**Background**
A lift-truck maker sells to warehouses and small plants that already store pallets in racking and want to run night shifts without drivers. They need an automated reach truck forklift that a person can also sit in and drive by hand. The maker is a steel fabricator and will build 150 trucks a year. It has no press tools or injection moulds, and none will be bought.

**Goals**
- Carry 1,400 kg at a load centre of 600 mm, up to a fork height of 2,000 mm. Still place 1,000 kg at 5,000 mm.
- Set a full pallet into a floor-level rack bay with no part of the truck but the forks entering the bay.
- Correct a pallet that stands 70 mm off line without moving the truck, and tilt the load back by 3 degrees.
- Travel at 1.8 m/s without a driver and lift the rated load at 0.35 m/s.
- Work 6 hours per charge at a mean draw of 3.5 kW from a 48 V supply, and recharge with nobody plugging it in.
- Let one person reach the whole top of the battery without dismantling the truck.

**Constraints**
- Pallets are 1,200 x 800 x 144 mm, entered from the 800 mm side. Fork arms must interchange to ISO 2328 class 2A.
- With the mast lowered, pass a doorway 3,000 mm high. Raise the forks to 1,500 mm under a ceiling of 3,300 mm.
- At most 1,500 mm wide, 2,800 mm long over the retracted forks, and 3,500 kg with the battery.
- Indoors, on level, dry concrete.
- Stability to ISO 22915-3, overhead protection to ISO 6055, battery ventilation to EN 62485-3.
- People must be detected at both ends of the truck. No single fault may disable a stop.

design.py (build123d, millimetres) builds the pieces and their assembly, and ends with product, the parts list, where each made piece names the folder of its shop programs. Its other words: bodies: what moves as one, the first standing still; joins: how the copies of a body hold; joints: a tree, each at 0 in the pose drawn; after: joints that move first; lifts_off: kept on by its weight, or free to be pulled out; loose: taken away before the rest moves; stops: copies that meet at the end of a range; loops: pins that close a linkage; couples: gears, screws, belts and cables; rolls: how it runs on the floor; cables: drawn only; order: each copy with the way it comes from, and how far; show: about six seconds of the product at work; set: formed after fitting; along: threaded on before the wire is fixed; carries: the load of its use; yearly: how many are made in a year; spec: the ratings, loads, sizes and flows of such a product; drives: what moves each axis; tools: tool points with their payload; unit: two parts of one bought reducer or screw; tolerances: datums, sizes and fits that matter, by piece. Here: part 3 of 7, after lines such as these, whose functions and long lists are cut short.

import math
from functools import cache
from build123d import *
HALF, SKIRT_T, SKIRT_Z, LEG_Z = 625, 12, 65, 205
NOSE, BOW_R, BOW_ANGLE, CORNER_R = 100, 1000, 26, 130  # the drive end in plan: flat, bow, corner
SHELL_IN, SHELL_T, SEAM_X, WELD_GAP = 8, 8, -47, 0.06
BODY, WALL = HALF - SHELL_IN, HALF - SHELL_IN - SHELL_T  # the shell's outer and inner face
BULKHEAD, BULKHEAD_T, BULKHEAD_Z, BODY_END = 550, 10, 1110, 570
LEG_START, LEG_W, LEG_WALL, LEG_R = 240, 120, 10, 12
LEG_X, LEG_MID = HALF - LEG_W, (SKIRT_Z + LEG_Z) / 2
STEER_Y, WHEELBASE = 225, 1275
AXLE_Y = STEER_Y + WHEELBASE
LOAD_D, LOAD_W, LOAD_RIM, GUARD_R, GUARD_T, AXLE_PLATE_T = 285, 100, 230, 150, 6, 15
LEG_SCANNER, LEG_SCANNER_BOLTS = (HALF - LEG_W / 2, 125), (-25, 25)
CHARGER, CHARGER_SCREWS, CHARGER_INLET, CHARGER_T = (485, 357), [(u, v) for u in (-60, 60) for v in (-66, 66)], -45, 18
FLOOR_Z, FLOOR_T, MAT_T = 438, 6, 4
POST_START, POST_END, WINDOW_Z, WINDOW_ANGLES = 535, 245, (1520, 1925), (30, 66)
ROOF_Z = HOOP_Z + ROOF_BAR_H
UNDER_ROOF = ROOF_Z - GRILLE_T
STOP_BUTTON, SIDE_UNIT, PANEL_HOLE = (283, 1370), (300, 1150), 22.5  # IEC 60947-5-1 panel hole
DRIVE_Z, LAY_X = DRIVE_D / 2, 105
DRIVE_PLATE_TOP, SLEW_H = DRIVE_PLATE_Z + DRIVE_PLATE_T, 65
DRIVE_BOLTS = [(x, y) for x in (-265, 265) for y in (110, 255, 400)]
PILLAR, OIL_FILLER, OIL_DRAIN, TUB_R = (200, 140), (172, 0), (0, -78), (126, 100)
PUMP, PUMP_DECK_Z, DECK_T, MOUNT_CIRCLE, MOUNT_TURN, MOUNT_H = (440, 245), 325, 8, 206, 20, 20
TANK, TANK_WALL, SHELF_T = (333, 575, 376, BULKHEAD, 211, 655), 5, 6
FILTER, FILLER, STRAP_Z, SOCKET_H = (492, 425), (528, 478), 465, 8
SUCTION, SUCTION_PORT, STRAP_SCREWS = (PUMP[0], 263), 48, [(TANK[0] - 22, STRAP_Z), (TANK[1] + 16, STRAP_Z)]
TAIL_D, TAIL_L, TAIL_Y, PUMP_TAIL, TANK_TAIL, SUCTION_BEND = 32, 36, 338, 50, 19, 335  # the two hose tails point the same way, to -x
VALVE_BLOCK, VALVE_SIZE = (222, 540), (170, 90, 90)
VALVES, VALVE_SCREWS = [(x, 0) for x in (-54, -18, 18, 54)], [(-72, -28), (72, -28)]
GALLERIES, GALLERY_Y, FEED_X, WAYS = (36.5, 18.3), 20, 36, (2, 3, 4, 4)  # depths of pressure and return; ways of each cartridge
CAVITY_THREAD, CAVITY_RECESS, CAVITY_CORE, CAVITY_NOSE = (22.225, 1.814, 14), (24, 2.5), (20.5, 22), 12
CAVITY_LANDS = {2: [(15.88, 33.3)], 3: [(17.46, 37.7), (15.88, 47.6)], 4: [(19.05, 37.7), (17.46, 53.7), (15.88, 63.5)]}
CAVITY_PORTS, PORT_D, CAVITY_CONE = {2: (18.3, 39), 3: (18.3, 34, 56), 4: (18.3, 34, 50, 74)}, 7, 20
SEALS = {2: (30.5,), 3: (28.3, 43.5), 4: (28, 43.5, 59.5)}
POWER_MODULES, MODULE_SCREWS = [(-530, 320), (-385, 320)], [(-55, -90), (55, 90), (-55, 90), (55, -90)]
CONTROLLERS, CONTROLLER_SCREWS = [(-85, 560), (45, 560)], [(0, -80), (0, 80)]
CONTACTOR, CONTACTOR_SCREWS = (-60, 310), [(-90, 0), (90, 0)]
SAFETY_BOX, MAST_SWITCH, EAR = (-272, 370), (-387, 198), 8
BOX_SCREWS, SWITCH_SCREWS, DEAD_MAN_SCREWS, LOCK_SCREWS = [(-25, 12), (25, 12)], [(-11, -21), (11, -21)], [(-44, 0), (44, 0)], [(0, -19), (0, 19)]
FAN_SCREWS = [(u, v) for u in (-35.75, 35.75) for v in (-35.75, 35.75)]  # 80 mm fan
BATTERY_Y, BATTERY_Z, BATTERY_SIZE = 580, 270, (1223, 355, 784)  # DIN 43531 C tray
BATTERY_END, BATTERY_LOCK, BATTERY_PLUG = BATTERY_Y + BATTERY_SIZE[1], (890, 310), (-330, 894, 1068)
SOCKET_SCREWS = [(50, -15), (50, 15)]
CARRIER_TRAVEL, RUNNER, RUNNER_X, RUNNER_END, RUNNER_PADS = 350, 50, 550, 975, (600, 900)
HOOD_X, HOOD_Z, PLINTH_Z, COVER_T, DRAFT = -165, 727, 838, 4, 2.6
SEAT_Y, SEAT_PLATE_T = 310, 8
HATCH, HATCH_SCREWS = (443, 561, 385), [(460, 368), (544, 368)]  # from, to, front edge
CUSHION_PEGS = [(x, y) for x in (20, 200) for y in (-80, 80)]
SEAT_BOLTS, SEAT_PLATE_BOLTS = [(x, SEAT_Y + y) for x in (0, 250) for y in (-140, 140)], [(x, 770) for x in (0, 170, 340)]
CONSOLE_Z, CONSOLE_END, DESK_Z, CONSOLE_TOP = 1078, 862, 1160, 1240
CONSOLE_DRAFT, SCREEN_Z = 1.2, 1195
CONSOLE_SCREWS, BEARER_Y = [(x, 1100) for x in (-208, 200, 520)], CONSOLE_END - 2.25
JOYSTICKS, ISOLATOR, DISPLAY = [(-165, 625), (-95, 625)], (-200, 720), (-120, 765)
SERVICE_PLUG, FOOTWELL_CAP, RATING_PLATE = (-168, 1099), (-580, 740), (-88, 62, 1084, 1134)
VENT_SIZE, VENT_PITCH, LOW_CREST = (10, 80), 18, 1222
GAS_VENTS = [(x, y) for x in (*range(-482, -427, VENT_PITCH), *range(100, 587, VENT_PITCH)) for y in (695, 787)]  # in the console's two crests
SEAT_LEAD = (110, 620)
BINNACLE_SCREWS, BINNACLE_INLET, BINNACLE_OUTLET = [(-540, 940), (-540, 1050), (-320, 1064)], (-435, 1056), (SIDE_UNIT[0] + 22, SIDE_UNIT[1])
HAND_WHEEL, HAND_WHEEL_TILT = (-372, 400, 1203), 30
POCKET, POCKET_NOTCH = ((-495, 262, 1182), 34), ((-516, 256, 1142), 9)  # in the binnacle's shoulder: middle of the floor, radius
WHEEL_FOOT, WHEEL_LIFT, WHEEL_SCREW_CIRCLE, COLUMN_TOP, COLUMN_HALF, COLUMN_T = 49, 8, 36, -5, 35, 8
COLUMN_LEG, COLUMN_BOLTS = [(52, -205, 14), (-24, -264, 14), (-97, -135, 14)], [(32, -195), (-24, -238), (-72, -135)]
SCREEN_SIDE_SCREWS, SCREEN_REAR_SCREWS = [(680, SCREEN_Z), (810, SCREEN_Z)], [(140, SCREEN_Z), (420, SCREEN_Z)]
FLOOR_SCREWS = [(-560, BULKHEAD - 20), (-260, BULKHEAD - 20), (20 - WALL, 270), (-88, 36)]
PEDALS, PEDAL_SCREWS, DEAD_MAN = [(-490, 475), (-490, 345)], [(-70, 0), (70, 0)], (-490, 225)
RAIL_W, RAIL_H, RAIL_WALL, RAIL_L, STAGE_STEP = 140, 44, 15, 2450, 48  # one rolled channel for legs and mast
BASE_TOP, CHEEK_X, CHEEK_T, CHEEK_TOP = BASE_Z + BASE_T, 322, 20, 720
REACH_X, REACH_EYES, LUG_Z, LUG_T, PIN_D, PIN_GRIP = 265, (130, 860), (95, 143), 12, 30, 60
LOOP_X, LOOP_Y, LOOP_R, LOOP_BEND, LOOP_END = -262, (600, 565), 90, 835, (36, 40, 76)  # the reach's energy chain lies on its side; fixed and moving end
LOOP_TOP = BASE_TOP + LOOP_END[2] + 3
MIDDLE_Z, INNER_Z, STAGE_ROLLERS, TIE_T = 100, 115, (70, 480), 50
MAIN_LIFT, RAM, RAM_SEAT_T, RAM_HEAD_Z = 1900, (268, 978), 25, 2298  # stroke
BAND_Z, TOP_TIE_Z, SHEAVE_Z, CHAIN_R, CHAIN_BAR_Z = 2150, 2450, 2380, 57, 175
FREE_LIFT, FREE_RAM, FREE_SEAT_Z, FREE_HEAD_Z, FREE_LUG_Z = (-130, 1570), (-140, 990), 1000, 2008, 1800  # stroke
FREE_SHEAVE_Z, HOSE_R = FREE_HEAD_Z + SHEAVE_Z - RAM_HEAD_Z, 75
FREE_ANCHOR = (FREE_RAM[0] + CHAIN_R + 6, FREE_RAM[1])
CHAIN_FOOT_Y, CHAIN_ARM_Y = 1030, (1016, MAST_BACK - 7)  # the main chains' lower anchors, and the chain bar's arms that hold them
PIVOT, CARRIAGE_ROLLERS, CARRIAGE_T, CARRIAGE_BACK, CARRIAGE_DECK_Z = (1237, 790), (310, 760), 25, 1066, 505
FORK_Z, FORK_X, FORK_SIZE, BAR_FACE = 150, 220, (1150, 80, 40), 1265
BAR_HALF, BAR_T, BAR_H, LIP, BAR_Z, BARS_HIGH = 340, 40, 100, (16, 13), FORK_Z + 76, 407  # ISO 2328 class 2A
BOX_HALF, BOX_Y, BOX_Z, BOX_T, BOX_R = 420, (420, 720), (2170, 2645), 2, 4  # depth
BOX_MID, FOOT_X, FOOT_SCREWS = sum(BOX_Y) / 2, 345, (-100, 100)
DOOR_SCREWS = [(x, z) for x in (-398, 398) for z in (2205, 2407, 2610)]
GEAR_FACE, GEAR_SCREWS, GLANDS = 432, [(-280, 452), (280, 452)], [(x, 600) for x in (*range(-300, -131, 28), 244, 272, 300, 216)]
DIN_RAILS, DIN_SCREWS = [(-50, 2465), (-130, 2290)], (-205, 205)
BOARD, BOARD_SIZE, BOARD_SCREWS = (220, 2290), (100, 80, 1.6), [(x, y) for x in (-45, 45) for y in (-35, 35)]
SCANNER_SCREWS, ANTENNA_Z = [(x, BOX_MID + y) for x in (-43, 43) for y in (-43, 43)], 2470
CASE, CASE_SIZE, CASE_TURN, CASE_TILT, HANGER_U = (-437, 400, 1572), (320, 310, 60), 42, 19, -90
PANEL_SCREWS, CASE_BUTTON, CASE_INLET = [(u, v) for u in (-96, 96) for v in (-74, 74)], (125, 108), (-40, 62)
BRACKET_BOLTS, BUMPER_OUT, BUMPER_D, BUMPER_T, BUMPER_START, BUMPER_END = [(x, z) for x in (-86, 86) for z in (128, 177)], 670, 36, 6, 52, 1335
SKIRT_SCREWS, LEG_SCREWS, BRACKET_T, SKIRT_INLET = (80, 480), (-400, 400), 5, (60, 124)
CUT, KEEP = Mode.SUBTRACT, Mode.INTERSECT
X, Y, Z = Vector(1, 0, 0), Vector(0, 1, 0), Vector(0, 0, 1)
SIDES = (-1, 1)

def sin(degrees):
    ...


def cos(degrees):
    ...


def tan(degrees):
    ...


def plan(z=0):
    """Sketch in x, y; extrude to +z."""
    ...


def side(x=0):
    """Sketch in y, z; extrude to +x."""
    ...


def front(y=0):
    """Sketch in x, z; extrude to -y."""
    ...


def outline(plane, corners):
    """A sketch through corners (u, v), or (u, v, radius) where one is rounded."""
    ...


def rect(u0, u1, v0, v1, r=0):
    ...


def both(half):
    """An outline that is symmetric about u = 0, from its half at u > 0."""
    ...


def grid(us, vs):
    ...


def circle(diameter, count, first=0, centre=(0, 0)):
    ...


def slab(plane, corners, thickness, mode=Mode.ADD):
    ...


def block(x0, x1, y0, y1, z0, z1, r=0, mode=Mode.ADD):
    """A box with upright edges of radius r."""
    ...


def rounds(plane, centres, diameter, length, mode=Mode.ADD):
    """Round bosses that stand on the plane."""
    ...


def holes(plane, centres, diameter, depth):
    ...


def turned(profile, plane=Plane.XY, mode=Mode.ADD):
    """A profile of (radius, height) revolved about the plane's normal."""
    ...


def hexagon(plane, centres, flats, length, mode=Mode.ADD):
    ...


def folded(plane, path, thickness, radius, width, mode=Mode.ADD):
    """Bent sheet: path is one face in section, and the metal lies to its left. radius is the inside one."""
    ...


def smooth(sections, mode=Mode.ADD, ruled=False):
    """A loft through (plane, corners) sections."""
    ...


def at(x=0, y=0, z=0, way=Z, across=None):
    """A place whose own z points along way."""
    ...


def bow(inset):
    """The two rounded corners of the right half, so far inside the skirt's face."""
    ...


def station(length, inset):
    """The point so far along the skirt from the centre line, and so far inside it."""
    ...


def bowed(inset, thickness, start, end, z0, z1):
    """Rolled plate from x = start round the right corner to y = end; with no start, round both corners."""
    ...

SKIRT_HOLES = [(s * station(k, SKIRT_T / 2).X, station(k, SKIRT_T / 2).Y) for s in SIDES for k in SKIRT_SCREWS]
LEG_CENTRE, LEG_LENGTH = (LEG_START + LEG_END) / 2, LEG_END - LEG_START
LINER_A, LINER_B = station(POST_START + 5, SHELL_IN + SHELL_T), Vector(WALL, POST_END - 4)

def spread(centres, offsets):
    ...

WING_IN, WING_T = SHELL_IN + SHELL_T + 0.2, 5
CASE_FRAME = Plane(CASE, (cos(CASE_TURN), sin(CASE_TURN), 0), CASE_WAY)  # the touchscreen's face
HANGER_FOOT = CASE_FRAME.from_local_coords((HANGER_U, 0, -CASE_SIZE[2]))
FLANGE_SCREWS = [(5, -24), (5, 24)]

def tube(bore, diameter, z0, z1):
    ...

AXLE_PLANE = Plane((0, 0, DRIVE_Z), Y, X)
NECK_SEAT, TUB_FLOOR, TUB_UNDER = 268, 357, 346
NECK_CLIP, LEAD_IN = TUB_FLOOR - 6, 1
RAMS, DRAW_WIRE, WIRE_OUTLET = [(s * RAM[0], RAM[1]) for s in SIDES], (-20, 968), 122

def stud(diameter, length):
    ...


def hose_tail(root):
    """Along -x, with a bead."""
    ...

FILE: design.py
@cache
def make_tank_strap():
    """Holds the tank against the bulkhead."""
    x0, x1, y0 = TANK[:3]
    with BuildPart() as strap:
        folded(plan(STRAP_Z - 20), [(x0 - 40, BULKHEAD - 2), (x0 - 2, BULKHEAD - 2), (x0 - 2, y0 - 2), (x1 + 2, y0 - 2), (x1 + 2, BULKHEAD - 2), (x1 + 26, BULKHEAD - 2)], 2, 3, 40)
        holes(front(BULKHEAD), STRAP_SCREWS, 9, 2)
    return strap.part


@cache
def make_tank_fitting(diameter, height, depth):
    """Filter head and filler cap, each on an M22 x 1.5 thread."""
    with BuildPart() as fitting:
        turned([(0, -depth), (10, -depth), (10, -12), (11, -12), (11, 0), (diameter / 2, 0), (diameter / 2, height, 5), (0, height)])
    return fitting.part


@cache
def make_suction_strainer():
    """Swivel elbow with a hose tail, M42 x 2 thread and a mesh tube of 150 cm2; 40 l/min pass the tail at 1.3 m/s."""
    out = TANK[2] - SOCKET_H - TAIL_Y
    with BuildPart() as strainer:
        turned([(0, -143), (19, -143), (19, -13), (21, -13), (21, 0), (26, 0), (26, 6), (19, 6), (19, out + 19, 3), (0, out + 19)])
        hose_tail((-TANK_TAIL, 0, out))
        holes(plan(-140), [(0, 0)], 32, 140 + out + 14)
    return strainer.part


TAIL_ROOTS = [(PUMP[0] - PUMP_TAIL, PUMP[1]), (SUCTION[0] - TANK_TAIL, TAIL_Y)]


@cache
def make_suction_hose():
    """Moulded as a U: it is pushed onto both tails at once, and lets the pump shake on its mounts."""
    pump, tank = ((x - 2, y) for x, y in TAIL_ROOTS)
    bends = [(SUCTION_BEND, y) for _, y in TAIL_ROOTS]
    with BuildPart() as hose:
        with BuildLine() as path:
            Line(pump, bends[0])
            TangentArc(*bends, tangent=(-1, 0))
            Line(bends[1], tank)
        with BuildSketch(Plane(pump, Y, X)) as section:
            Circle(TAIL_D / 2 + 5)
            Circle(TAIL_D / 2, mode=CUT)
        sweep(section.sketch, path.wire())
    return hose.part


@cache
def make_hose_clamp():
    """DIN 3017 band, 12 wide, with its worm housing."""
    r = TAIL_D / 2 + 4.8
    with BuildPart() as clamp:
        tube(2 * r, 2 * r + 1.6, 0, 12)
        block(-12, 12, r + 0.3, r + 11, 0, 12, 3)
    return clamp.part


FACE_Z, COUPLING_H = VALVE_SIZE[1], 24
PORTS = [(x, FACE_Z - depth) for (x, _), ways in zip(VALVES, WAYS) for depth in CAVITY_PORTS[ways][:1:-1]]  # lift, carriage A and B, reach A and B
FEEDS = [(s * FEED_X, FACE_Z - depth) for s, depth in zip(SIDES, GALLERIES)]
CROSS_HOLES = [(x, FACE_Z - depth) for (x, _), ways in zip(VALVES, WAYS) for depth in CAVITY_PORTS[ways][:2]]  # from the galleries to each cavity
# Face, places, thread (ISO 9974), its pitch and depth, bore, and the y at which that ends
OIL_WAYS = [(-1, PORTS[:1], 18, 1.5, 16, 10.5, 0), (-1, PORTS[1:], 12, 1.5, 16, PORT_D, 0), (1, FEEDS, 18, 1.5, 16, 10.5, GALLERY_Y), (1, PORTS[:1], 12, 1.5, 16, PORT_D, 0), (1, CROSS_HOLES, 8, 1, 10, PORT_D, 0)]
GALLERY_SPOTS = [(GALLERY_Y, z) for _, z in FEEDS]


def cavity(ways):
    """Half section in (radius, depth): seal recess, thread, a cone before each smaller land, and the nose."""
    (recess, sunk), (major, _, threaded), end = CAVITY_RECESS, CAVITY_THREAD, CAVITY_PORTS[ways][-1] + 6
    steps = [CAVITY_CORE, *CAVITY_LANDS[ways]]
    corners = [(0, 0), (recess / 2 + 0.5 * tan(CAVITY_CONE), 0), (recess / 2, 0.5), (recess / 2, sunk), (major / 2, sunk), (major / 2, threaded), (steps[0][0] / 2, threaded)]
    for (wide, depth), (narrow, _) in zip(steps, steps[1:]):
        corners += [(wide / 2, depth), (narrow / 2, depth + (wide - narrow) / 2 / tan(CAVITY_CONE))]
    land, floor = steps[-1]
    return [*corners, (land / 2, floor), (CAVITY_NOSE / 2, floor), (CAVITY_NOSE / 2, end), (0, end + CAVITY_NOSE / 2 * tan(20))]


@cache
def make_valve_block():
    """Lies with z out of the bulkhead. Cartridges for relief, lift, carriage and reach; the pressure and return galleries run past them."""
    length, depth, height = VALVE_SIZE
    with BuildPart() as valve:
        block(-length / 2, length / 2, -height / 2, height / 2, 0, depth)
        for spot, ways in zip(VALVES, WAYS):
            turned(cavity(ways), Plane((*spot, depth), X, -Z), CUT)
        holes(plan(0), VALVE_SCREWS, 9.5, depth)
        holes(side(-length / 2), GALLERY_SPOTS, 10.2, length)
        for x in (-length / 2, length / 2 - 12):
            holes(side(x), GALLERY_SPOTS, 12, 12)
        for face, spots, thread, pitch, deep, bore, end in OIL_WAYS:
            run = height / 2 - end
            for x, z in spots:
                turned([(0, 0), (thread / 2, 0), (thread / 2, deep), (bore / 2, deep), (bore / 2, run), (0, run + 0.3 * bore)], Plane((x, face * height / 2, z), X, -face * Y), CUT)
    return valve.part


@cache
def make_cartridge(ways):
    """The sealed lands of its cage step down toward the nose, so that no seal passes a port in its own bore."""
    lands = list(zip(CAVITY_LANDS[ways], SEALS[ways]))
    with BuildPart() as valve:
        stud(CAVITY_RECESS[0] - 0.04, CAVITY_RECESS[1] - 0.2)  # O-ring
        stud(CAVITY_THREAD[0], CAVITY_THREAD[2] - 1.5)
        stud(11, lands[-1][1])
        for (d, _), depth in lands:
            rounds(plan(-depth - 2), [(0, 0)], d - 0.04, 4)
        hexagon(plan(0), [(0, 0)], 27, 8)
        if ways == 2:
            rounds(plan(8), [(0, 0)], 16, 18)  # the setting screw's cap
        else:
            rounds(plan(8), [(0, 0)], 33, 48)
            block(-10, 10, 10, 30, 20, 44)
    return valve.part


@cache
def make_coupling(thread, bore, flats):
    """Straight stud coupling with a 24 degree cone, and the hose's nut on it."""
    with BuildPart() as coupling:
        stud(thread, 12)
        hexagon(plan(0), [(0, 0)], flats, 8)
        rounds(plan(8), [(0, 0)], flats - 1, COUPLING_H - 8)
        holes(plan(-12), [(0, 0)], bore, COUPLING_H + 12)
    return coupling.part


@cache
def make_pressure_sensor():
    with BuildPart() as sensor:
        stud(12, 12)
        rounds(plan(0), [(0, 0)], 18, 40)
        hexagon(plan(40), [(0, 0)], 17, 10)
    return sensor.part


@cache
def make_fan():
    with BuildPart() as fan:
        block(-40, 40, -40, 40, 0, 25, 4)
        for r in range(17, 38, 6):  # finger guard
            turned([(r - 2, 0), (r + 2, 0), (r + 2, 25), (r - 2, 25)], mode=CUT)
        for half in ((38, 2), (2, 38)):
            block(-half[0], half[0], -half[1], half[1], 0, 25)
        holes(plan(0), FAN_SCREWS, 4.5, 25)
    return fan.part


@cache
def make_battery_plug(socket):
    """The truck's half is bolted down; the battery's half has the pull handle."""
    with BuildPart() as plug:
        if socket:
            block(0, 100, -28, 28, 0, 40, 6)
            block(0, 30, -22.1, 22.1, 5.9, 34.1, mode=CUT)
            holes(plan(0), SOCKET_SCREWS, 6.6, 40)
            holes(plan(29), SOCKET_SCREWS, 11, 11)
        else:
            block(-100, 0, -28, 28, 0, 40, 6)
            block(0, 29, -22, 22, 6, 34)
            slab(front(8), rect(-85, -15, 34, 58, 6), 16)
            slab(front(8), rect(-77, -23, 40, 52), 16, CUT)
    return plug.part


@cache
def make_isolator_block():
    """Sealed contacts; the knob's bush screws into it through the desk."""
    with BuildPart() as unit:
        block(-32, 32, -40, 40, -58, 0, 8)
        rounds(plan(-72), grid([0], (-20, 20)), 14, 14)
        holes(plan(-30), [(0, 0)], 22, 30)
    return unit.part


@cache
def make_charging_plate():
    """Insulating base; its boss takes the leads through the shell."""
    with BuildPart() as plate:
        block(-80, 80, -78, 78, 0, CHARGER_T, 8)
        rounds(plan(-SHELL_T), [(-CHARGER_INLET, 0)], 24, SHELL_T)
        holes(plan(0), CHARGER_SCREWS, 6.6, CHARGER_T)
    return plate.part


@cache
def make_power_module():
    with BuildPart() as module:
        block(-66, 66, -100, 100, 0, 10, 5)
        block(-62, 62, -78, 78, 10, 62, 8)
        rounds(plan(62), [(x, 45) for x in (-44, -22, 0, 22, 44)], 14, 14)  # B+, B-, U, V, W
        block(-25, 25, -60, -35, 62, 78)
        holes(plan(0), MODULE_SCREWS, 6.6, 10)
    return module.part


@cache
def make_controller():
    with BuildPart() as unit:
        block(-55, 55, -92, 92, 0, 6, 5)
        block(-52, 52, -68, 68, 6, 48, 8)
        block(-28, 28, 20, 48, 48, 62)
        holes(plan(0), CONTROLLER_SCREWS, 6.6, 6)
    return unit.part


@cache
def make_contactor():
    """Two in series, on one base with the main fuse."""
    with BuildPart() as unit:
        block(-102, 102, -40, 40, 0, 6, 5)
        for x in (-80, -30):
            block(x, x + 48, -35, 35, 6, 70, 6)
        block(28, 78, -16, 16, 6, 36, 3)
        rounds(plan(70), [(-55, 0), (-19, 0)], 14, 12)
        holes(plan(0), CONTACTOR_SCREWS, 6.6, 6)
    return unit.part


@cache
def make_stud_unit(length, width, height, r, thread=7.5, neck=8):
    """Sensors, lamps and the horn: a case on a stud."""
    with BuildPart() as unit:
        block(-length / 2, length / 2, -width / 2, width / 2, 0, height, r)
        fillet(unit.edges().group_by(Axis.Z)[-1], 3)
        stud(neck, thread)
    return unit.part


@cache
def make_screwed_unit(length, width, height, r, *screws):
    """Boxes and switches that two sunk M5 screws hold."""
    with BuildPart() as unit:
        block(-length / 2, length / 2, -width / 2, width / 2, 0, height, r)
        fillet(unit.edges().group_by(Axis.Z)[-1], 3)
        holes(plan(0), screws, 5.5, EAR)
        holes(plan(EAR), screws, 10, height)
    return unit.part


@cache
def make_key_switch():
    """The key's barrel and the reset button stand side by side."""
    with BuildPart() as unit:
        add(make_stud_unit(60, 44, 30, 6))
        rounds(plan(30), grid((-14, 14), [0]), 20, 4)
    return unit.part


@cache
def make_battery():
    """24 cells with their links in a steel tray."""
    length, depth, height = BATTERY_SIZE
    cells = grid([(k - 5.5) * 99 for k in range(12)], (-85, 85))
    with BuildPart() as battery:
        block(-length / 2, length / 2, -depth / 2, depth / 2, 0, height, 8)
        block(8 - length / 2, length / 2 - 8, 5 - depth / 2, depth / 2 - 5, height - 75, height, mode=CUT)
        holes(side(-length / 2), grid((-125, 125), [height - 40]), 32, length)
        rounds(plan(height - 75), cells, 36, 20)
        for x, y in cells[:-2]:
            block(x + 25, x + 74, y * 1.6 - 10, y * 1.6 + 10, height - 75, height - 60)
        for x in (-length / 2, length / 2 - 20):
            holes(side(x), [(BATTERY_LOCK[0] - BATTERY_Y - depth / 2, BATTERY_LOCK[1] - BATTERY_Z)], 10, 20)
    return battery.part


# ---------------------------------------------------------------- cab
def floor_outline():
    edge = SHELL_IN + SHELL_T + 0.5
    first = bow(edge)[0]
    return [(30, edge), (-first[0], *first[1:]), (-station(560, edge).X, station(560, edge).Y), (edge - HALF, 230), (edge - HALF, BULKHEAD - 0.5), (HOOD_X + 10, BULKHEAD - 0.5), (HOOD_X + 10, 56, 60), (30, 56)]


def cut_post_corner(z, thickness):
    a, b = (p + Z.cross((LINER_B - LINER_A).normalized()) * (SHELL_T + 1) for p in (LINER_A, LINER_B))
    way = (b - a).normalized() * 40
    slab(plan(z), [(-(a - way).X, (a - way).Y), (-(b + way).X, (b + way).Y), (-700, 60)], thickness, CUT)


PEDAL_HOLES = spread(PEDALS, PEDAL_SCREWS)


@cache
def make_floor_plate():
    with BuildPart() as floor:
        slab(plan(0), floor_outline(), FLOOR_T)
        cut_post_corner(0, FLOOR_T)
        holes(plan(0), FLOOR_SCREWS, 9, FLOOR_T)
        holes(plan(0), PEDAL_HOLES, 6, FLOOR_T)
        holes(plan(0), [p for p in DRIVE_BOLTS if p[0] < 0], 34, FLOOR_T)
        holes(plan(0), PEDALS, 44, FLOOR_T)
        holes(plan(0), spread([DEAD_MAN], DEAD_MAN_SCREWS), 5, FLOOR_T)
        holes(plan(0), [DEAD_MAN], 13, FLOOR_T)
    return floor.part

@cache
def make_floor_mat():
    with BuildPart() as mat:
        slab(plan(0), floor_outline(), MAT_T)
        cut_post_corner(0, MAT_T)
        holes(plan(0), FLOOR_SCREWS, 18, MAT_T)
        for (x, y), half in zip([*PEDALS, DEAD_MAN], ((85, 33), (85, 33), (56, 36))):
            block(x - half[0], x + half[0], y - half[1], y + half[1], 0, MAT_T, 8, CUT)
        for k in range(11):  # grooves between the ribs
            x = -396 + 19 * k
            slab(plan(0), [(x, 92, 2), (x + 7, 92, 2), (x + 37, 500, 2), (x + 30, 500, 2)], MAT_T, CUT)
    return mat.part


@cache
def make_tape():
    with BuildPart() as tape:
        block(0, 1, -12.5, 12.5, 0, 440)
    return tape.part


@cache
def make_footwell_liner():
    with BuildPart() as liner:
        slab(side(0), rect(POST_END + 12, BULKHEAD - 2, 452, 1070, 6), 3)
    return liner.part


@cache
def make_pedal(cylinder):
    """Pedal on its foot; the brake pedal carries the master cylinder."""
    with BuildPart() as pedal:
        block(-80, 80, -28, 28, 0, 5, 8)
        slab(front(18), [(-45, 5), (45, 5), (45, 20), (-35, 54)], 36)
        slab(front(38), [(52, 12, 3), (55, 22, 3), (-52, 68, 3), (-56, 58, 3)], 76)
        holes(plan(0), PEDAL_SCREWS, 6.6, 5)
        if cylinder:
            rounds(plan(-110), [(0, 0)], 38, 110)
    return pedal.part


HOOD_RIM, COVER_END = FLOOR_Z + FLOOR_T + MAT_T, BULKHEAD - 10.5


def hood_body(wall, below=0):
    """The motor cover with the seat's plinth; it runs on past the bulkhead, where it is trimmed."""

    def section(z):
        k = wall + (z - HOOD_RIM) * tan(DRAFT)
        edge = WING_IN + WING_T + k
        line = lambda a, b: (Vector(*a) + Z.cross((Vector(*b) - Vector(*a)).normalized()) * k, (Vector(*b) - Vector(*a)).normalized())
        meet = lambda p, q: tuple(p[0] + p[1] * ((q[0] - p[0]).cross(q[1]).Z / p[1].cross(q[1]).Z))[:2]
        y = edge - k
        corners = [(HOOD_X, 700), (HOOD_X, y), (250, y), (500, 112), (603, 263), (603, 700)]
        lines = [line(a, b) for a, b in zip(corners, [*corners[1:], corners[0]])]
        return plan(z), [(*meet(p, q), r - k) for p, q, r in zip([lines[-1], *lines], lines, (50, 109, 900, 60, 60, 50))]

    def plinth(z):
        k = wall + (z - HOOD_Z) * tan(DRAFT)
        return plan(z), [(-76 + k, 108 + k, 34 - k), (425 - k, 108 + k, 85 - k), (425 - k, 640 - k, 34 - k), (-76 + k, 640 - k, 34 - k)]

    with BuildPart() as body:
        smooth([section(HOOD_RIM - below), section(HOOD_Z - wall)], ruled=True)
        fillet(body.edges().group_by(Axis.Z)[-1], 16 - wall)
        smooth([plinth(HOOD_Z - 6), plinth(PLINTH_Z - wall)], ruled=True)
        fillet(body.edges().group_by(Axis.Z)[-1], 14 - wall)
        fillet(max(body.faces().filter_by_position(Axis.Z, HOOD_Z - wall - 0.1, HOOD_Z - wall + 0.1), key=lambda f: f.area).inner_wires()[0].edges(), 6 + wall)
    return body.part


@cache
def make_motor_cover():
    with BuildPart() as cover:
        add(hood_body(0))
        add(hood_body(COVER_T, 5), mode=CUT)
        block(-300, 700, COVER_END, 800, 400, 900, mode=CUT)  # it lifts off past the console
        holes(plan(PLINTH_Z - COVER_T), SEAT_BOLTS, 11, COVER_T)
        holes(plan(PLINTH_Z - COVER_T), [PILLAR], 22, COVER_T)
        block(*HATCH, 600, HOOD_Z - COVER_T, HOOD_Z, 11, CUT)
        holes(plan(HOOD_Z - COVER_T), HATCH_SCREWS, 9, COVER_T)
    return cover.part


@cache
def make_service_hatch():
    # Over the oil filler, the filter, the fuses and the lowering valve
    x0, x1, y0 = HATCH
    with BuildPart() as hatch:
        block(x0 - 8, x1 + 8, y0 - 32, BULKHEAD - 2, 0, COVER_T, 10)
        holes(plan(0), HATCH_SCREWS, 6.6, COVER_T)
    return hatch.part


@cache
def make_thumb_screw():
    with BuildPart() as screw:
        stud(6, 14)
        turned([(0, 0), (6, 0), (6, 9), (12, 10), (12, 15, 1), (0, 15)])
    return screw.part


SEAT_PLATE_TOP = PLINTH_Z - COVER_T


@cache
def make_seat_plate():
    # Carries the seat inside the cover's plinth
    with BuildPart() as plate:
        folded(side(-45), [(BULKHEAD, 740), (BULKHEAD, SEAT_PLATE_TOP), (126, SEAT_PLATE_TOP)], SEAT_PLATE_T, 12, 402)
        holes(front(BULKHEAD), SEAT_PLATE_BOLTS, 9, SEAT_PLATE_T)
        holes(plan(SEAT_PLATE_TOP - SEAT_PLATE_T), SEAT_BOLTS, 8, SEAT_PLATE_T)
        holes(plan(SEAT_PLATE_TOP - SEAT_PLATE_T), [PILLAR], 9, SEAT_PLATE_T)
    return plate.part


PILLAR_L = SEAT_PLATE_TOP - SEAT_PLATE_T - DRIVE_PLATE_TOP


@cache
def make_seat_pillar():
    # Props the seat plate's free edge
    with BuildPart() as pillar:
        rounds(plan(0), [(0, 0)], 25, PILLAR_L)
        for z in (0, PILLAR_L - 16):
            holes(plan(z), [(0, 0)], 8, 16)
    return pillar.part


@cache
def make_seat_frame():
    """Slides, pan with its rising sides, hinge brackets and the upholstered back; y = 0 is the seat's middle."""
    back = [(945, 292, 385, 190), (1000, 283, 392, 212), (1080, 280, 400, 222), (1160, 312, 416, 220), (1240, 350, 432, 208), (1300, 378, 442, 186), (1322, 396, 436, 160)]
    with BuildPart() as seat:
        for y in (-140, 140):
            block(-45, 385, y - 18, y + 18, PLINTH_Z, PLINTH_Z + 14)
        block(-60, 390, -205, 205, PLINTH_Z + 14, 866, 40)
        for y in (-222, 232):
            slab(front(y), [(300, 854, 10), (385, 854, 25), (402, 1075, 18), (345, 1075, 18)], 10)
            rounds(front(y + 3), [(346, 903)], 22, 16)
            rounds(front(y + 2), [(322, 870), (362, 1028)], 14, 14)
        for y in (-222, 226):
            slab(front(y), [(-75, 854, 8), (305, 854), (305, 920), (240, 945, 30), (60, 885, 200), (-75, 883, 12)], 4)
        block(-60, 385, -225, 225, 854, 866)
        slab(front(-226), [(226, 876, 10), (256, 880, 10), (244, 936, 8), (216, 928, 8)], 5)  # belt anchor
        holes(front(-226), [(239, 892)], 11, 5)
        smooth([(plan(z), rect(x0, x1, -half - 8 * (1000 <= z <= 1080), half + 8 * (1000 <= z <= 1080), 0.42 * (x1 - x0))) for z, x0, x1, half in back])
        holes(plan(PLINTH_Z), [(x, y - SEAT_Y) for x, y in SEAT_BOLTS], 9, 28)
        holes(plan(PLINTH_Z + 14), [(x, y - SEAT_Y) for x, y in SEAT_BOLTS], 16, 14)
        holes(plan(PLINTH_Z + 14), CUSHION_PEGS, 10.2, 14)
    return seat.part


@cache
def make_seat_cushion():
    """Bolsters at both sides, a hollow between them."""
    rows = [(-221, 262, 930, 975), (-205, 276, 944, 996), (-160, 278, 950, 1000), (-80, 278, 948, 965), (0, 278, 946, 955)]
    rows += [(-y, *rest) for y, *rest in rows[-2::-1]]
    with BuildPart() as cushion:
        smooth([(front(y), [(-92 + (278 - x), 850, 14), (x, 850, 14), (x, rear, 22), (130, (nose + rear) / 2 + 18, 300), (-92 + (278 - x), nose - 12, 36)]) for y, x, nose, rear in rows])
        block(-120, 300, -240, 240, 800, 866, mode=CUT)
        for x, y in CUSHION_PEGS:  # split pegs, which snap into the pan
            turned([(0, -6), (4, -6), (5.6, -1), (5.6, -0.1), (5, -0.1), (5, 14), (0, 14)], Plane((x, y, PLINTH_Z + 14)))
            block(x - 2, x + 2, y - 6, y + 6, PLINTH_Z, 866, mode=CUT)
    return cushion.part


CONSOLE_LEAN = Pos(0, CONSOLE_END, SCREEN_Z) * Rot(CONSOLE_DRAFT, 0, 0) * Pos(0, -CONSOLE_END, -SCREEN_Z)  # the rear wall and the screen on it
CONSOLE_FRONT = Plane((0, BULKHEAD - COVER_T, BULKHEAD_Z), X, (0, -cos(CONSOLE_DRAFT), sin(CONSOLE_DRAFT)))
CONSOLE_REAR = Plane((0, CONSOLE_END, SCREEN_Z), X, (0, cos(CONSOLE_DRAFT), sin(CONSOLE_DRAFT)))


def console_body(wall, below=0):
    """High over the seat's shoulder, low at the joysticks, rising again behind the binnacle."""
    crest = [(-700, 1165, 0), (-625, 1165, -60), (-520, LOW_CREST, 130), (-370, LOW_CREST, 200), (-262, DESK_Z, -80), (-42, DESK_Z, -40), (40, CONSOLE_TOP, 100), (700, CONSOLE_TOP, 0)]
    points = [Vector(x, z) for x, z, _ in crest]
    ways = [(b - a).normalized() for a, b in zip(points, points[1:])]
    top = [(*tuple(p - Z.cross(a + b) * (wall / (1 + a.dot(b))))[:2], abs(r - wall) if r else 0) for p, a, b, (*_, r) in zip(points, [ways[0], *ways], [*ways, ways[-1]], crest)]
    with BuildPart() as body:
        slab(front(CONSOLE_END + 20), [*top, (700, CONSOLE_Z - below), (-700, CONSOLE_Z - below)], 360)
        for face, radius in ((CONSOLE_FRONT.offset(-wall), 24), (CONSOLE_REAR.offset(-wall), 30)):
            split(bisect_by=face, keep=Keep.BOTTOM)
            fillet([e for e in body.edges() if abs(face.to_local_coords(e.center()).Z) < 0.01 and e.center().Z > CONSOLE_Z + 30 and abs(e.center().X) < 699], radius - wall)
    return body.part


@cache
def make_console():
    with BuildPart() as console:
        add(console_body(0))
        add(console_body(COVER_T, 5), mode=CUT)
        block(0.5 - WALL, WALL - 0.5, 500, 900, 1000, 1300, mode=KEEP)
        holes(front(BULKHEAD + 1), CONSOLE_SCREWS, 9, 2 * COVER_T)
        holes(front(CONSOLE_END + COVER_T), CONSOLE_SCREWS, 9, 2 * COVER_T)
        holes(front(BULKHEAD + 1), [SERVICE_PLUG], 9, 2 * COVER_T)
        holes(CONSOLE_REAR.offset(-COVER_T), [(x, 0) for x, _ in SCREEN_REAR_SCREWS], 5.5, COVER_T)
        holes(plan(DESK_Z - COVER_T), [*JOYSTICKS, ISOLATOR, DISPLAY], PANEL_HOLE, COVER_T)
        holes(plan(CONSOLE_TOP - COVER_T), [SEAT_LEAD], 16.5, COVER_T)
        with BuildSketch(plan(DESK_Z)):  # 498 cm2 let the battery's hydrogen out; EN 62485-3 asks 414 at a finishing current of 2 A per 100 Ah
            with Locations(*GAS_VENTS):
                SlotOverall(VENT_SIZE[1], VENT_SIZE[0], rotation=90)
        extrude(amount=CONSOLE_TOP - DESK_Z, mode=CUT)
    return console.part


@cache
def make_rating_plate():
    x0, x1, z0, z1 = RATING_PLATE
    with BuildPart() as plate:
        block(x0, x1, z0 - BULKHEAD_Z, z1 - BULKHEAD_Z, 0, 1, 3)
    return plate.part


WHEEL_DISH = Plane(HAND_WHEEL, Y, (sin(HAND_WHEEL_TILT), 0, cos(HAND_WHEEL_TILT)))
BINNACLE_BACK = BULKHEAD - COVER_T - 1
COLUMN_BACK = BINNACLE_BACK - HAND_WHEEL[1]
COLUMN_HOLES = [(round(p.X, 2), round(p.Z, 2)) for u, v in COLUMN_BOLTS for p in [WHEEL_DISH.from_local_coords((0, u, v))]]
WHEEL_SCREWS = circle(WHEEL_SCREW_CIRCLE, 3)
COLUMN_OUTLINE = [(COLUMN_HALF, -30), *COLUMN_LEG, (-COLUMN_HALF, -30)]
COLUMN_WINDOW = [(COLUMN_HALF + 3, COLUMN_TOP + 4, 6), (56, -207, 16), (-25, -269, 16), (-101, -135, 16), (-COLUMN_HALF - 3, -28, 16), (-COLUMN_HALF - 3, COLUMN_TOP + 4, 6)]
BINNACLE = [(-603, 272, 858, 1188, 48), (-570, 262, 862, 1214, 55), (-520, 256, 884, 1244, 66), (-440, 256, 940, 1268, 74), (-360, 262, 998, 1246, 72), (-290, 280, 1046, 1200, 54), (-250, 310, 1074, 1172, 38), (-230, 360, 1096, 1150, 22)]


def binnacle_body(wall):
    """Steering pod and knee panel, with a dish for the hand wheel and a notched pocket beside it."""
    sections = []
    for k, (x, y, z0, z1, r) in enumerate(BINNACLE):
        a, b = BINNACLE[max(k - 1, 0)], BINNACLE[min(k + 1, len(BINNACLE) - 1)]
        slopes = [(b[i] - a[i]) / (b[0] - a[0]) for i in (1, 2, 3)]
        shift = wall * ((k == 0) - (k == len(BINNACLE) - 1))
        y, z0, z1 = (v + shift * m + way * wall * math.hypot(1, m) for v, m, way in zip((y, z0, z1), slopes, (1, 1, -1)))
        back, nose, heel = BINNACLE_BACK - wall, r - 1.15 * wall, 14 - wall
        sections.append((side(x + shift), [(y, z0, nose), (back, z0, heel), (back, z1, heel), (y, z1, nose)]))
    with BuildPart() as body:
        smooth(sections)
        fillet(body.faces().sort_by(Axis.X)[0].edges(), 9 - wall)
        turned([(0, -wall), (91 + 0.55 * wall, -wall, 6 + wall), (150 + 1.18 * wall, 94), (0, 94)], WHEEL_DISH, CUT)
        fillet(body.edges(Select.NEW).filter_by(GeomType.BSPLINE), 11 - wall)
        for spot, r in (POCKET, POCKET_NOTCH):
            turned([(0, -wall), (r + wall, -wall, 0.75 * r + wall), (r + wall + 5, 130), (0, 130)], Plane(spot), CUT)
            if spot in POCKET:
                fillet(body.edges(Select.NEW).filter_by(GeomType.BSPLINE), 7 - wall)
    return body.part


@cache
def make_binnacle():
    back = front(BINNACLE_BACK)
    with BuildPart() as pod:
        add(binnacle_body(0))
        add(binnacle_body(COVER_T), mode=CUT)
        holes(back, BINNACLE_SCREWS, 9, COVER_T)
        slab(Plane(WHEEL_DISH.location * side(COLUMN_BACK - COVER_T).location), COLUMN_WINDOW, COVER_T, CUT)  # the steering bracket goes in here
        holes(side(-WALL), [BINNACLE_OUTLET], 11, 12)
        holes(WHEEL_DISH.offset(-COVER_T), [(0, 0)], WHEEL_FOOT + 1, COVER_T)
    return pod.part


@cache
def make_steering_bracket():
    # Carries the hand wheel from the bulkhead, inside the binnacle: 92 MPa under a pull of 300 N at the rim
    leg, inlet = side(COLUMN_BACK - COLUMN_T), WHEEL_DISH.to_local_coords(Vector(BINNACLE_INLET[0], 0, BINNACLE_INLET[1]))
    with BuildPart() as bracket:
        folded(front(COLUMN_HALF), [(COLUMN_BACK, -30), (COLUMN_BACK, COLUMN_TOP), (-32, COLUMN_TOP)], COLUMN_T, 12, 2 * COLUMN_HALF)
        slab(leg, COLUMN_OUTLINE, COLUMN_T)
        holes(leg, COLUMN_BOLTS, 8, COLUMN_T)
        holes(leg, [(inlet.Y, inlet.Z)], 25, COLUMN_T)
        holes(plan(COLUMN_TOP - COLUMN_T), [(0, 0)], 23, COLUMN_T)
        holes(plan(COLUMN_TOP - COLUMN_T), WHEEL_SCREWS, 5, COLUMN_T)
    return bracket.part


@cache
def make_smoked_screen():
    with BuildPart() as screen:
        folded(plan(1180), [(35, CONSOLE_END), (BODY, CONSOLE_END), (BODY, 640)], 5, 8, 230)
        slab(front(900), [(0, 1180), (35, 1180), (35, 1340, 25), (274, 1412, 600), (570, 1335), (700, 1335), (700, 1450), (0, 1450)], 300, CUT)
        slab(side(BODY), [(600, 1230), (640, 1230), (720, 1335, 60), (840, 1335), (840, 1450), (600, 1450)], 5, CUT)
        holes(side(BODY), [(y, z - (y - CONSOLE_END) * tan(CONSOLE_DRAFT)) for y, z in SCREEN_SIDE_SCREWS], 6.5, 5)
        holes(front(CONSOLE_END + 5), SCREEN_REAR_SCREWS, 6.5, 5)
    return screen.part


@cache
def make_panel_unit(profile, behind=30):
    """Buttons and joysticks on an M22 bush; profile: (radius, height) from the panel up."""
    with BuildPart() as unit:
        turned([(0, -behind), (11, -behind), (11, 0), *profile, (0, profile[-1][1])])
    return unit.part


MUSHROOM = ((15, 0), (15, 12), (9, 12), (9, 20), (20, 20), (20, 34, 8))
JOYSTICK = ((24, 0), (24, 6), (7, 26), (7, 40), (12, 46), (12, 76, 8))


@cache
def make_gland(thread=8):
    with BuildPart() as gland:
        turned([(5, -thread), (8, -thread), (8, 3.5), (7.6, 3.5), (7.6, 5.5), (10.6, 5.5), (10.6, 19), (7.6, 25), (5, 25)])
        hexagon(plan(0), [(0, 0)], 19, 3.5)
        holes(plan(0), [(0, 0)], 10, 3.5)
    return gland.part


@cache
def make_panel_nut(d):
    with BuildPart() as nut:
        hexagon(plan(0), [(0, 0)], d + 5, 5)
        holes(plan(0), [(0, 0)], d, 5)
    return nut.part


@cache
def make_display():
    with BuildPart() as display:
        slab(side(-55), [(-35, 0), (40, 0), (40, 42, 6), (22, 42, 4), (-35, 12, 4)], 110)
        stud(22, 20)
    return display.part


@cache
def make_hand_wheel():
    """Hand wheel with its knob, on a potentiometer whose foot is screwed down through holes in the hub."""
    foot = COLUMN_TOP - WHEEL_LIFT
    with BuildPart() as wheel:
        turned([(0, -45), (11, -45), (11, foot), (WHEEL_FOOT / 2, foot), (WHEEL_FOOT / 2, 0), (26, 0), (26, 3), (84, 7, 5), (84, 23, 7), (62, 23, 4), (54, 15), (24, 15), (20, 22), (0, 22)])
        turned([(0, 19), (8, 19), (8, 31), (17, 39), (17, 57, 9), (0, 57)], Plane((-50, 45, 0)))
        holes(plan(foot), WHEEL_SCREWS, 5.5, EAR)
        holes(plan(foot + EAR), WHEEL_SCREWS, 9.5, 30)
    return wheel.part


# ---------------------------------------------------------------- automation kit
@cache
def make_box_shell():
    (y0, y1), (z0, z1), lip = BOX_Y, BOX_Z, BOX_HALF - 38
    with BuildPart() as shell:
        folded(plan(z0), [(-lip, y1), (-BOX_HALF, y1), (-BOX_HALF, y0), (BOX_HALF, y0), (BOX_HALF, y1), (lip, y1)], BOX_T, BOX_R, z1 - z0)
        holes(front(y1), DOOR_SCREWS, 5.4, BOX_T)
        holes(side(-BOX_HALF), [(BOX_MID, ANTENNA_Z)], 6.5, 2 * BOX_HALF)
    return shell.part


@cache
def make_box_end(top):
    half, (y0, y1) = BOX_HALF - BOX_T, BOX_Y
    with BuildPart() as end:
        block(-half, half, y0 + BOX_T, y1 - BOX_T, 0, BOX_T, BOX_R + 0.5)
        holes(plan(0), GEAR_SCREWS, 5.5, BOX_T)
        if top:
            holes(plan(0), [(0, BOX_MID)], 74, BOX_T)
            holes(plan(0), SCANNER_SCREWS, 5.5, BOX_T)
        else:
            holes(plan(0), GLANDS, 16.5, BOX_T)
    return end.part


@cache
def make_box_door():
    # Vented door on the mast side
    face = front(BOX_Y[1] + BOX_T)
    with BuildPart() as door:
        slab(face, rect(8 - BOX_HALF, BOX_HALF - 8, *BOX_Z, 6), BOX_T)
        holes(face, DOOR_SCREWS, 4.5, BOX_T)
        for x, z in grid((-320, 220), (2230, 2245, 2260, 2555, 2570, 2585)):
            slab(face, rect(x, x + 100, z, z + 5, 2), BOX_T, CUT)
    return door.part


@cache
def make_box_foot():
    high = BOX_Z[0] - ROOF_Z
    with BuildPart() as foot:
        folded(front(130), [(-25, 0), (30, 0), (30, high), (-25, high)], 4, 5, 260)
        holes(plan(0), grid([0], FOOT_SCREWS), 9, 4)
    return foot.part


DIN_HOLES = [(x + u, z) for x, z in DIN_RAILS for u in DIN_SCREWS]


@cache
def make_gear_plate():
    # Carries the rails and the interface board
    z0, z1, back = BOX_Z[0] + BOX_T, BOX_Z[1] - BOX_T, GEAR_FACE - BOX_T
    with BuildPart() as plate:
        folded(side(-360), [(466, z1), (back, z1), (back, z0), (466, z0)], BOX_T, 3, 720)
        holes(plan(z0), GEAR_SCREWS, 6.4, z1 - z0)
        holes(front(GEAR_FACE), DIN_HOLES, 5.4, BOX_T)
        holes(front(GEAR_FACE), spread([BOARD], BOARD_SCREWS), 4.2, BOX_T)
    return plate.part


@cache
def make_din_rail():
    """EN 60715 top hat, 35 x 7.5."""
    with BuildPart() as rail:
        slab(side(-220), both([(13.5, 0), (13.5, 6.5), (17.5, 6.5), (17.5, 7.5), (12.5, 7.5), (12.5, 1)]), 440)
        holes(plan(0), grid(DIN_SCREWS, [0]), 4.5, 1)
    return rail.part


@cache
def make_rail_unit(width, height, depth):
    """A case that clips on the 35 mm rail, with a terminal strip at each edge."""
    with BuildPart() as unit:
        slab(side(-width / 2), both([(height / 2, 3), (height / 2, depth - 22), (height / 2 - 14, depth - 22), (height / 2 - 14, depth)]), width)
        slab(side(-width / 2), both([(18.5, 3), (16.9, 6), (16.9, 6.45), (17.55, 6.45), (17.55, 7.5)]), width, CUT)
    return unit.part


@cache
def make_interface_board():
    length, width, thickness = BOARD_SIZE
    with BuildPart() as board:
        block(-length / 2, length / 2, -width / 2, width / 2, 0, thickness)
        holes(plan(0), BOARD_SCREWS, 3.2, thickness)
    return board.part


@cache
def make_standoff():
    with BuildPart() as standoff:
        tube(3, 4.2, 0, 8)
    return standoff.part


@cache
def make_levelling_plate():
    with BuildPart() as plate:
        block(-60, 60, BOX_MID - 60, BOX_MID + 60, 0, 5, 12)
        holes(plan(0), [(0, BOX_MID)], 74, 5)
        holes(plan(0), SCANNER_SCREWS, 5.5, 5)
    return plate.part


@cache
def make_navigation_scanner():
    with BuildPart() as scanner:
        block(-53, 53, -53, 53, -80, 0, 10)
        turned([(0, 0), (35, 0), (35, 38), (33.5, 38), (33.5, 62), (35, 62), (33, 79, 8), (0, 79)])
        holes(plan(-12), [(x, y - BOX_MID) for x, y in SCANNER_SCREWS], 5, 12)
    return scanner.part


@cache
def make_antenna_base():
    with BuildPart() as base:
        turned([(0, -9), (3, -9), (3, 0), (7, 0), (7, 22), (0, 22)])
    return base.part


@cache
def make_antenna_whip():
    with BuildPart() as whip:
        turned([(0, 7), (5.5, 7), (5.5, 30), (3.5, 138, 2), (0, 138)])
        Sphere(8)
    return whip.part


CASE_SCREWS = (-110, 110)


@cache
def make_screen_case():
    """A tray; its face lies on z = 0."""
    w, h, d, t, r = CASE_SIZE[0] / 2, CASE_SIZE[1] / 2, CASE_SIZE[2], 2, 3
    with BuildPart() as case:
        folded(side(t + r + 1 - w), [(h, -d), (h, 0), (-h, 0), (-h, -d)], t, r, 2 * (w - t - r - 1))
        folded(front(h - t - r - 1), [(w, -d), (w, 0), (-w, 0), (-w, -d)], t, r, 2 * (h - t - r - 1))
        block(-86, 86, -65, 65, -t, 0, 2, CUT)
        holes(plan(-t), PANEL_SCREWS, 4.5, t)
        holes(plan(-t), [CASE_BUTTON], PANEL_HOLE, t)
        holes(front(h), grid(CASE_SCREWS, [16 - d]), 4.5, 2 * h)
    return case.part


@cache
def make_case_back():
    w, h, d = CASE_SIZE[0] / 2 - 8, CASE_SIZE[1] / 2 - 2, CASE_SIZE[2]
    with BuildPart() as back:
        folded(side(-w), [(-h, 26 - d), (-h, -d), (h, -d), (h, 26 - d)], 3, 3, 2 * w)
        holes(front(h), grid(CASE_SCREWS, [16 - d]), 5.4, 2 * h)
        holes(plan(-d), [CASE_INLET], 30, 3)
    return back.part


@cache
def make_screen_hanger():
    """Hangs from the roof; its slanted edge carries the case."""
    drop = HANGER_FOOT.Z - UNDER_ROOF
    edge = lambda v: (v * sin(CASE_TILT), drop + v * cos(CASE_TILT))
    with BuildPart() as hanger:
        slab(front(6), [(-15, -6), (25, -6), (25, edge(150)[1] + 20, 20), edge(130), edge(-40), (-30, edge(-40)[1] + 8, 10)], 12)
    return hanger.part


@cache
def make_hanger_flange():
    with BuildPart() as flange:
        block(-22, 32, -38, 38, -6, 0, 8)
        holes(plan(-6), FLANGE_SCREWS, 9, 6)
    return flange.part


@cache
def make_touch_panel():
    with BuildPart() as panel:
        block(-104, 104, -82, 82, -36, -2, 4)
        block(-85, 85, -64, 64, -2, -0.5, 2)
        holes(plan(-12), PANEL_SCREWS, 4, 10)
    return panel.part


@cache
def make_hung_unit(drop, size, turn, tilt, roll, part):
    """A case with a pane, on a ball stem that hangs from the roof."""
    w, h, d = (v / 2 for v in size)
    face = Plane((0, 0, -drop), (cos(turn), sin(turn), 0), (sin(turn) * cos(tilt), -cos(turn) * cos(tilt), -sin(tilt)))
    face = Plane(face.location * Rot(0, 0, roll))
    with BuildPart() as unit:
        if part == "pane":
            slab(face.offset(d), rect(14 - w, w - 14, 12 - h, h - 12, 6), 2)
        if part == "stem":
            turned([(0, 7.5), (4, 7.5), (4, 0), (24, 0), (24, -8), (10, -20), (10, -0.3 * drop), (22, -0.36 * drop), (22, -0.52 * drop), (11, -0.58 * drop), (11, -drop), (0, -drop)])
        if part != "pane":
            smooth([(face.offset(k), rect(s - w, w - s, s - h, h - s, 12)) for k, s in ((-d, 8), (0, 0), (d, 3))], Mode.ADD if part == "case" else CUT, ruled=True)
            rounds(plan(-drop), [(0, 0)], 8, drop / 2, CUT if part == "case" else Mode.ADD)  # M8 stud
    return unit.part


RED_LAMP, SMALL_MONITOR = (222, (165, 80, 80), 25, 20, 12), (175, (130, 115, 45), 50, 22, 0)


@cache
def make_scanner_bracket():
    """A plate with a visor above the scanner and a shelf under it."""
    with BuildPart() as bracket:
        folded(side(-45), [(-85, 70), (0, 70), (0, 202), (-60, 202)], BRACKET_T, 5, 90)
        slab(front(0), rect(-NOSE, NOSE, 112, 189, 5), BRACKET_T)
        holes(front(0), BRACKET_BOLTS, 9, BRACKET_T)
        holes(front(0), [SKIRT_INLET], 15, BRACKET_T)
        holes(plan(70), grid((-22, 22), [-46]), 4.5, BRACKET_T)
    return bracket.part


@cache
def make_leg_bracket():
    """On the axle plate's nose, with a shelf and a visor; turned over, it serves the other leg."""
    with BuildPart() as bracket:
        folded(side(-40), [(85, 55), (0, 55), (0, -55), (85, -55)], BRACKET_T, 5, 80)
        slab(front(BRACKET_T), rect(-LEG_W / 2 - 4, 0, -38, 38, 5), BRACKET_T)
        holes(front(BRACKET_T), grid([(AXLE_PLATE_T - LEG_W) / 2], LEG_SCANNER_BOLTS), 6.6, BRACKET_T)
        holes(plan(-55), grid((-22, 22), [46]), 4.5, 110)
    return bracket.part


@cache
def make_obstacle_scanner(window):
    with BuildPart() as scanner:
        if window:
            block(-31, 31, -31, 31, 17, 45, 8)
        else:
            block(-31, 31, -31, 31, 0, 17, 8)
            turned([(0, 17), (12, 17), (12, 45), (28, 45), (24, 90, 4), (0, 90)])
            holes(plan(0), grid((-22, 22), [0]), 4, 10)
        if window:
            holes(plan(17), [(0, 0)], 24, 28)
    return scanner.part


BUMPER_IN, BUMPER_Z = HALF - BUMPER_OUT + BUMPER_D / 2, SKIRT_Z - BUMPER_T / 2
LEG_HOLES = [(s * (HALF - 22), LEG_CENTRE + y) for s in SIDES for y in LEG_SCREWS]


@cache
def make_bumper_carrier():
    with BuildPart() as carrier:
        bowed(BUMPER_IN + 6, 36 - BUMPER_IN - 6, BUMPER_START, BUMPER_END, -BUMPER_T / 2, BUMPER_T / 2)
        holes(plan(-BUMPER_T / 2), [p for p in SKIRT_HOLES + LEG_HOLES if p[0] > 0], 6.6, BUMPER_T)
    return carrier.part


@cache
def make_bumper_edge():
    """Rubber switch edge; its slot goes over the carrier."""
    with BuildPart() as edge:
        path = outline(plan(0), [(BUMPER_START, BUMPER_IN), *bow(BUMPER_IN), (HALF - BUMPER_IN, BUMPER_END), (BUMPER_START, BUMPER_END)])
        rail = Wire([e for e in path.edges() if e.center().X > BUMPER_START + 1 and e.center().Y < BUMPER_END - 1])
        with BuildSketch(Plane((BUMPER_START, BUMPER_IN, 0), Y, X)) as section:
            Circle(BUMPER_D / 2)
            with Locations((5.9, 0)):
                Rectangle(20, BUMPER_T + 0.2, align=(Align.MIN, Align.CENTER), mode=CUT)
        sweep(section.sketch, rail)
    return edge.part


# ---------------------------------------------------------------- standard parts
CAP_HEADS = {3: (5.5, 2.5), 4: (7, 3), 5: (8.5, 4), 6: (10, 5), 8: (13, 6), 10: (16, 8), 12: (18, 10)}  # ISO 4762
HEX_HEADS = {6: (10, 4), 8: (13, 5.3), 10: (16, 6.4), 12: (18, 7.5), 14: (21, 8.8), 16: (24, 10), 20: (30, 12.5)}  # ISO 4017
BUTTON_HEADS = {4: (7.6, 2.2, 2.5), 5: (9.5, 2.75, 3), 6: (10.5, 3.3, 4), 8: (14, 4.4, 5)}  # ISO 7380
NUTS = {5: (8, 4.7), 6: (10, 5.2), 8: (13, 6.8), 16: (24, 14.8)}  # ISO 4032


@cache
def make_cap_screw(d, length):
    head, key = CAP_HEADS[d]
    with BuildPart() as screw:
        stud(d, length)
        rounds(plan(0), [(0, 0)], head, d)
        hexagon(plan(0.45 * d), [(0, 0)], key, d, CUT)
    return screw.part


@cache
def make_hex_bolt(d, length):
    with BuildPart() as bolt:
        stud(d, length)
        hexagon(plan(0), [(0, 0)], *HEX_HEADS[d])
    return bolt.part


@cache
def make_button_screw(d, length):
    head, high, key = BUTTON_HEADS[d]
    with BuildPart() as screw:
        stud(d, length)
        turned([(0, 0), (head / 2, 0), (head / 2, 0.15 * high), (0.4 * head, 0.65 * high), (0.3 * head, high), (0, high)])
        hexagon(plan(0.4 * high), [(0, 0)], key, high, CUT)
    return screw.part


@cache
def make_nut(d, high=0, insert=0):
    """high: a thin nut; insert: the height of a lock nut's nylon ring."""
    flats, high = NUTS[d][0], high or NUTS[d][1]
    with BuildPart() as nut:
        hexagon(plan(0), [(0, 0)], flats, high)
        rounds(plan(0), [(0, 0)], flats - 1.6, high + insert)
        holes(plan(0), [(0, 0)], d, high + insert)
    return nut.part


@cache
def make_rod(d, z0, z1):
    """Dowels, set screws, studs and barrel sensors."""
    with BuildPart() as rod:
        rounds(plan(z0), [(0, 0)], d, z1 - z0)
    return rod.part


@cache
def make_trim_rivet(grip):
    with BuildPart() as rivet:
        turned([(0, -grip - 3.5), (2.6, -grip - 3.5), (3.85, -grip - 0.6), (3.85, -grip), (3.25, -grip), (3.25, 0), (7, 0), (6, 2.5, 2), (0, 2.5)])
    return rivet.part


@cache
def make_bush(bore, diameter, length, flange, collar, grip=0):
    """Sleeves, sockets and rivet nuts; a rivet nut bulges behind the wall that it grips."""
    with BuildPart() as bush:
        tube(bore, diameter, -length, 0)
        tube(bore, flange, 0, collar)
        if grip:
            tube(bore, diameter + 3, -grip - 2, -grip)
    return bush.part


# ---------------------------------------------------------------- places
HERE, DRIVE = Location(), Pos(0, STEER_Y)
AXLE, LAYSHAFT = DRIVE * AXLE_PLANE.location, DRIVE * Pos(LAY_X, 0)
LOAD_AXLE, PIN_TOP = [(AXLE_Y, LOAD_D / 2)], LUG_Z[0] + PIN_GRIP
MAIN_SHEAVES = [(RAM[1], SHEAVE_Z)]
CROSSHEAD = [(FREE_RAM[0], FREE_SHEAVE_Z), (HOSE_R, FREE_SHEAVE_Z)]
REACH_PINS = [(REACH_X, y) for y in REACH_EYES]
CASE_AT = CASE_FRAME.location
HOOK_Z, FORK_TIP = BAR_Z + BARS_HIGH - FORK_Z, FORK_SIZE[0] + FORK_SIZE[2]
LOCK_SPOT = (BATTERY_LOCK[0] - BATTERY_Y - BATTERY_SIZE[1] / 2, BATTERY_LOCK[1] - BATTERY_Z)
CHAIN_ANCHORS = [*[Pos(x, CHAIN_FOOT_Y, CHAIN_BAR_Z + TIE_T) for x, _ in RAMS], Pos(FREE_RAM[0] - CHAIN_R, FREE_RAM[1], FREE_LUG_Z - 90) * Rot(0, 0, 90)]
ADJUSTERS = [*[Pos(x, y - CHAIN_R, BAND_Z + TIE_T) for x, y in RAMS], Pos(*FREE_ANCHOR, CARRIAGE_DECK_Z)]
BLOCK_AT, CHARGER_AT = front(BULKHEAD).location * Pos(*VALVE_BLOCK), at(-BODY, *CHARGER, -X, -Y)
RUNNER_Z, LIP_X = BATTERY_Z - 10 - RUNNER, LEG_X - RAIL_H - 0.5
LAY_BEARINGS = [LAYSHAFT * Pos(0, 0, NECK_SEAT), LAYSHAFT * at(0, 0, NECK_CLIP, -Z)]  # face to face: shoulder and circlip hold the cups
LOOP_ENDS = [Pos(LOOP_X, LOOP_Y[0], LOOP_TOP) * Rot(0, 180, 0), Pos(LOOP_X + 2 * LOOP_R, LOOP_Y[1], BASE_TOP)]
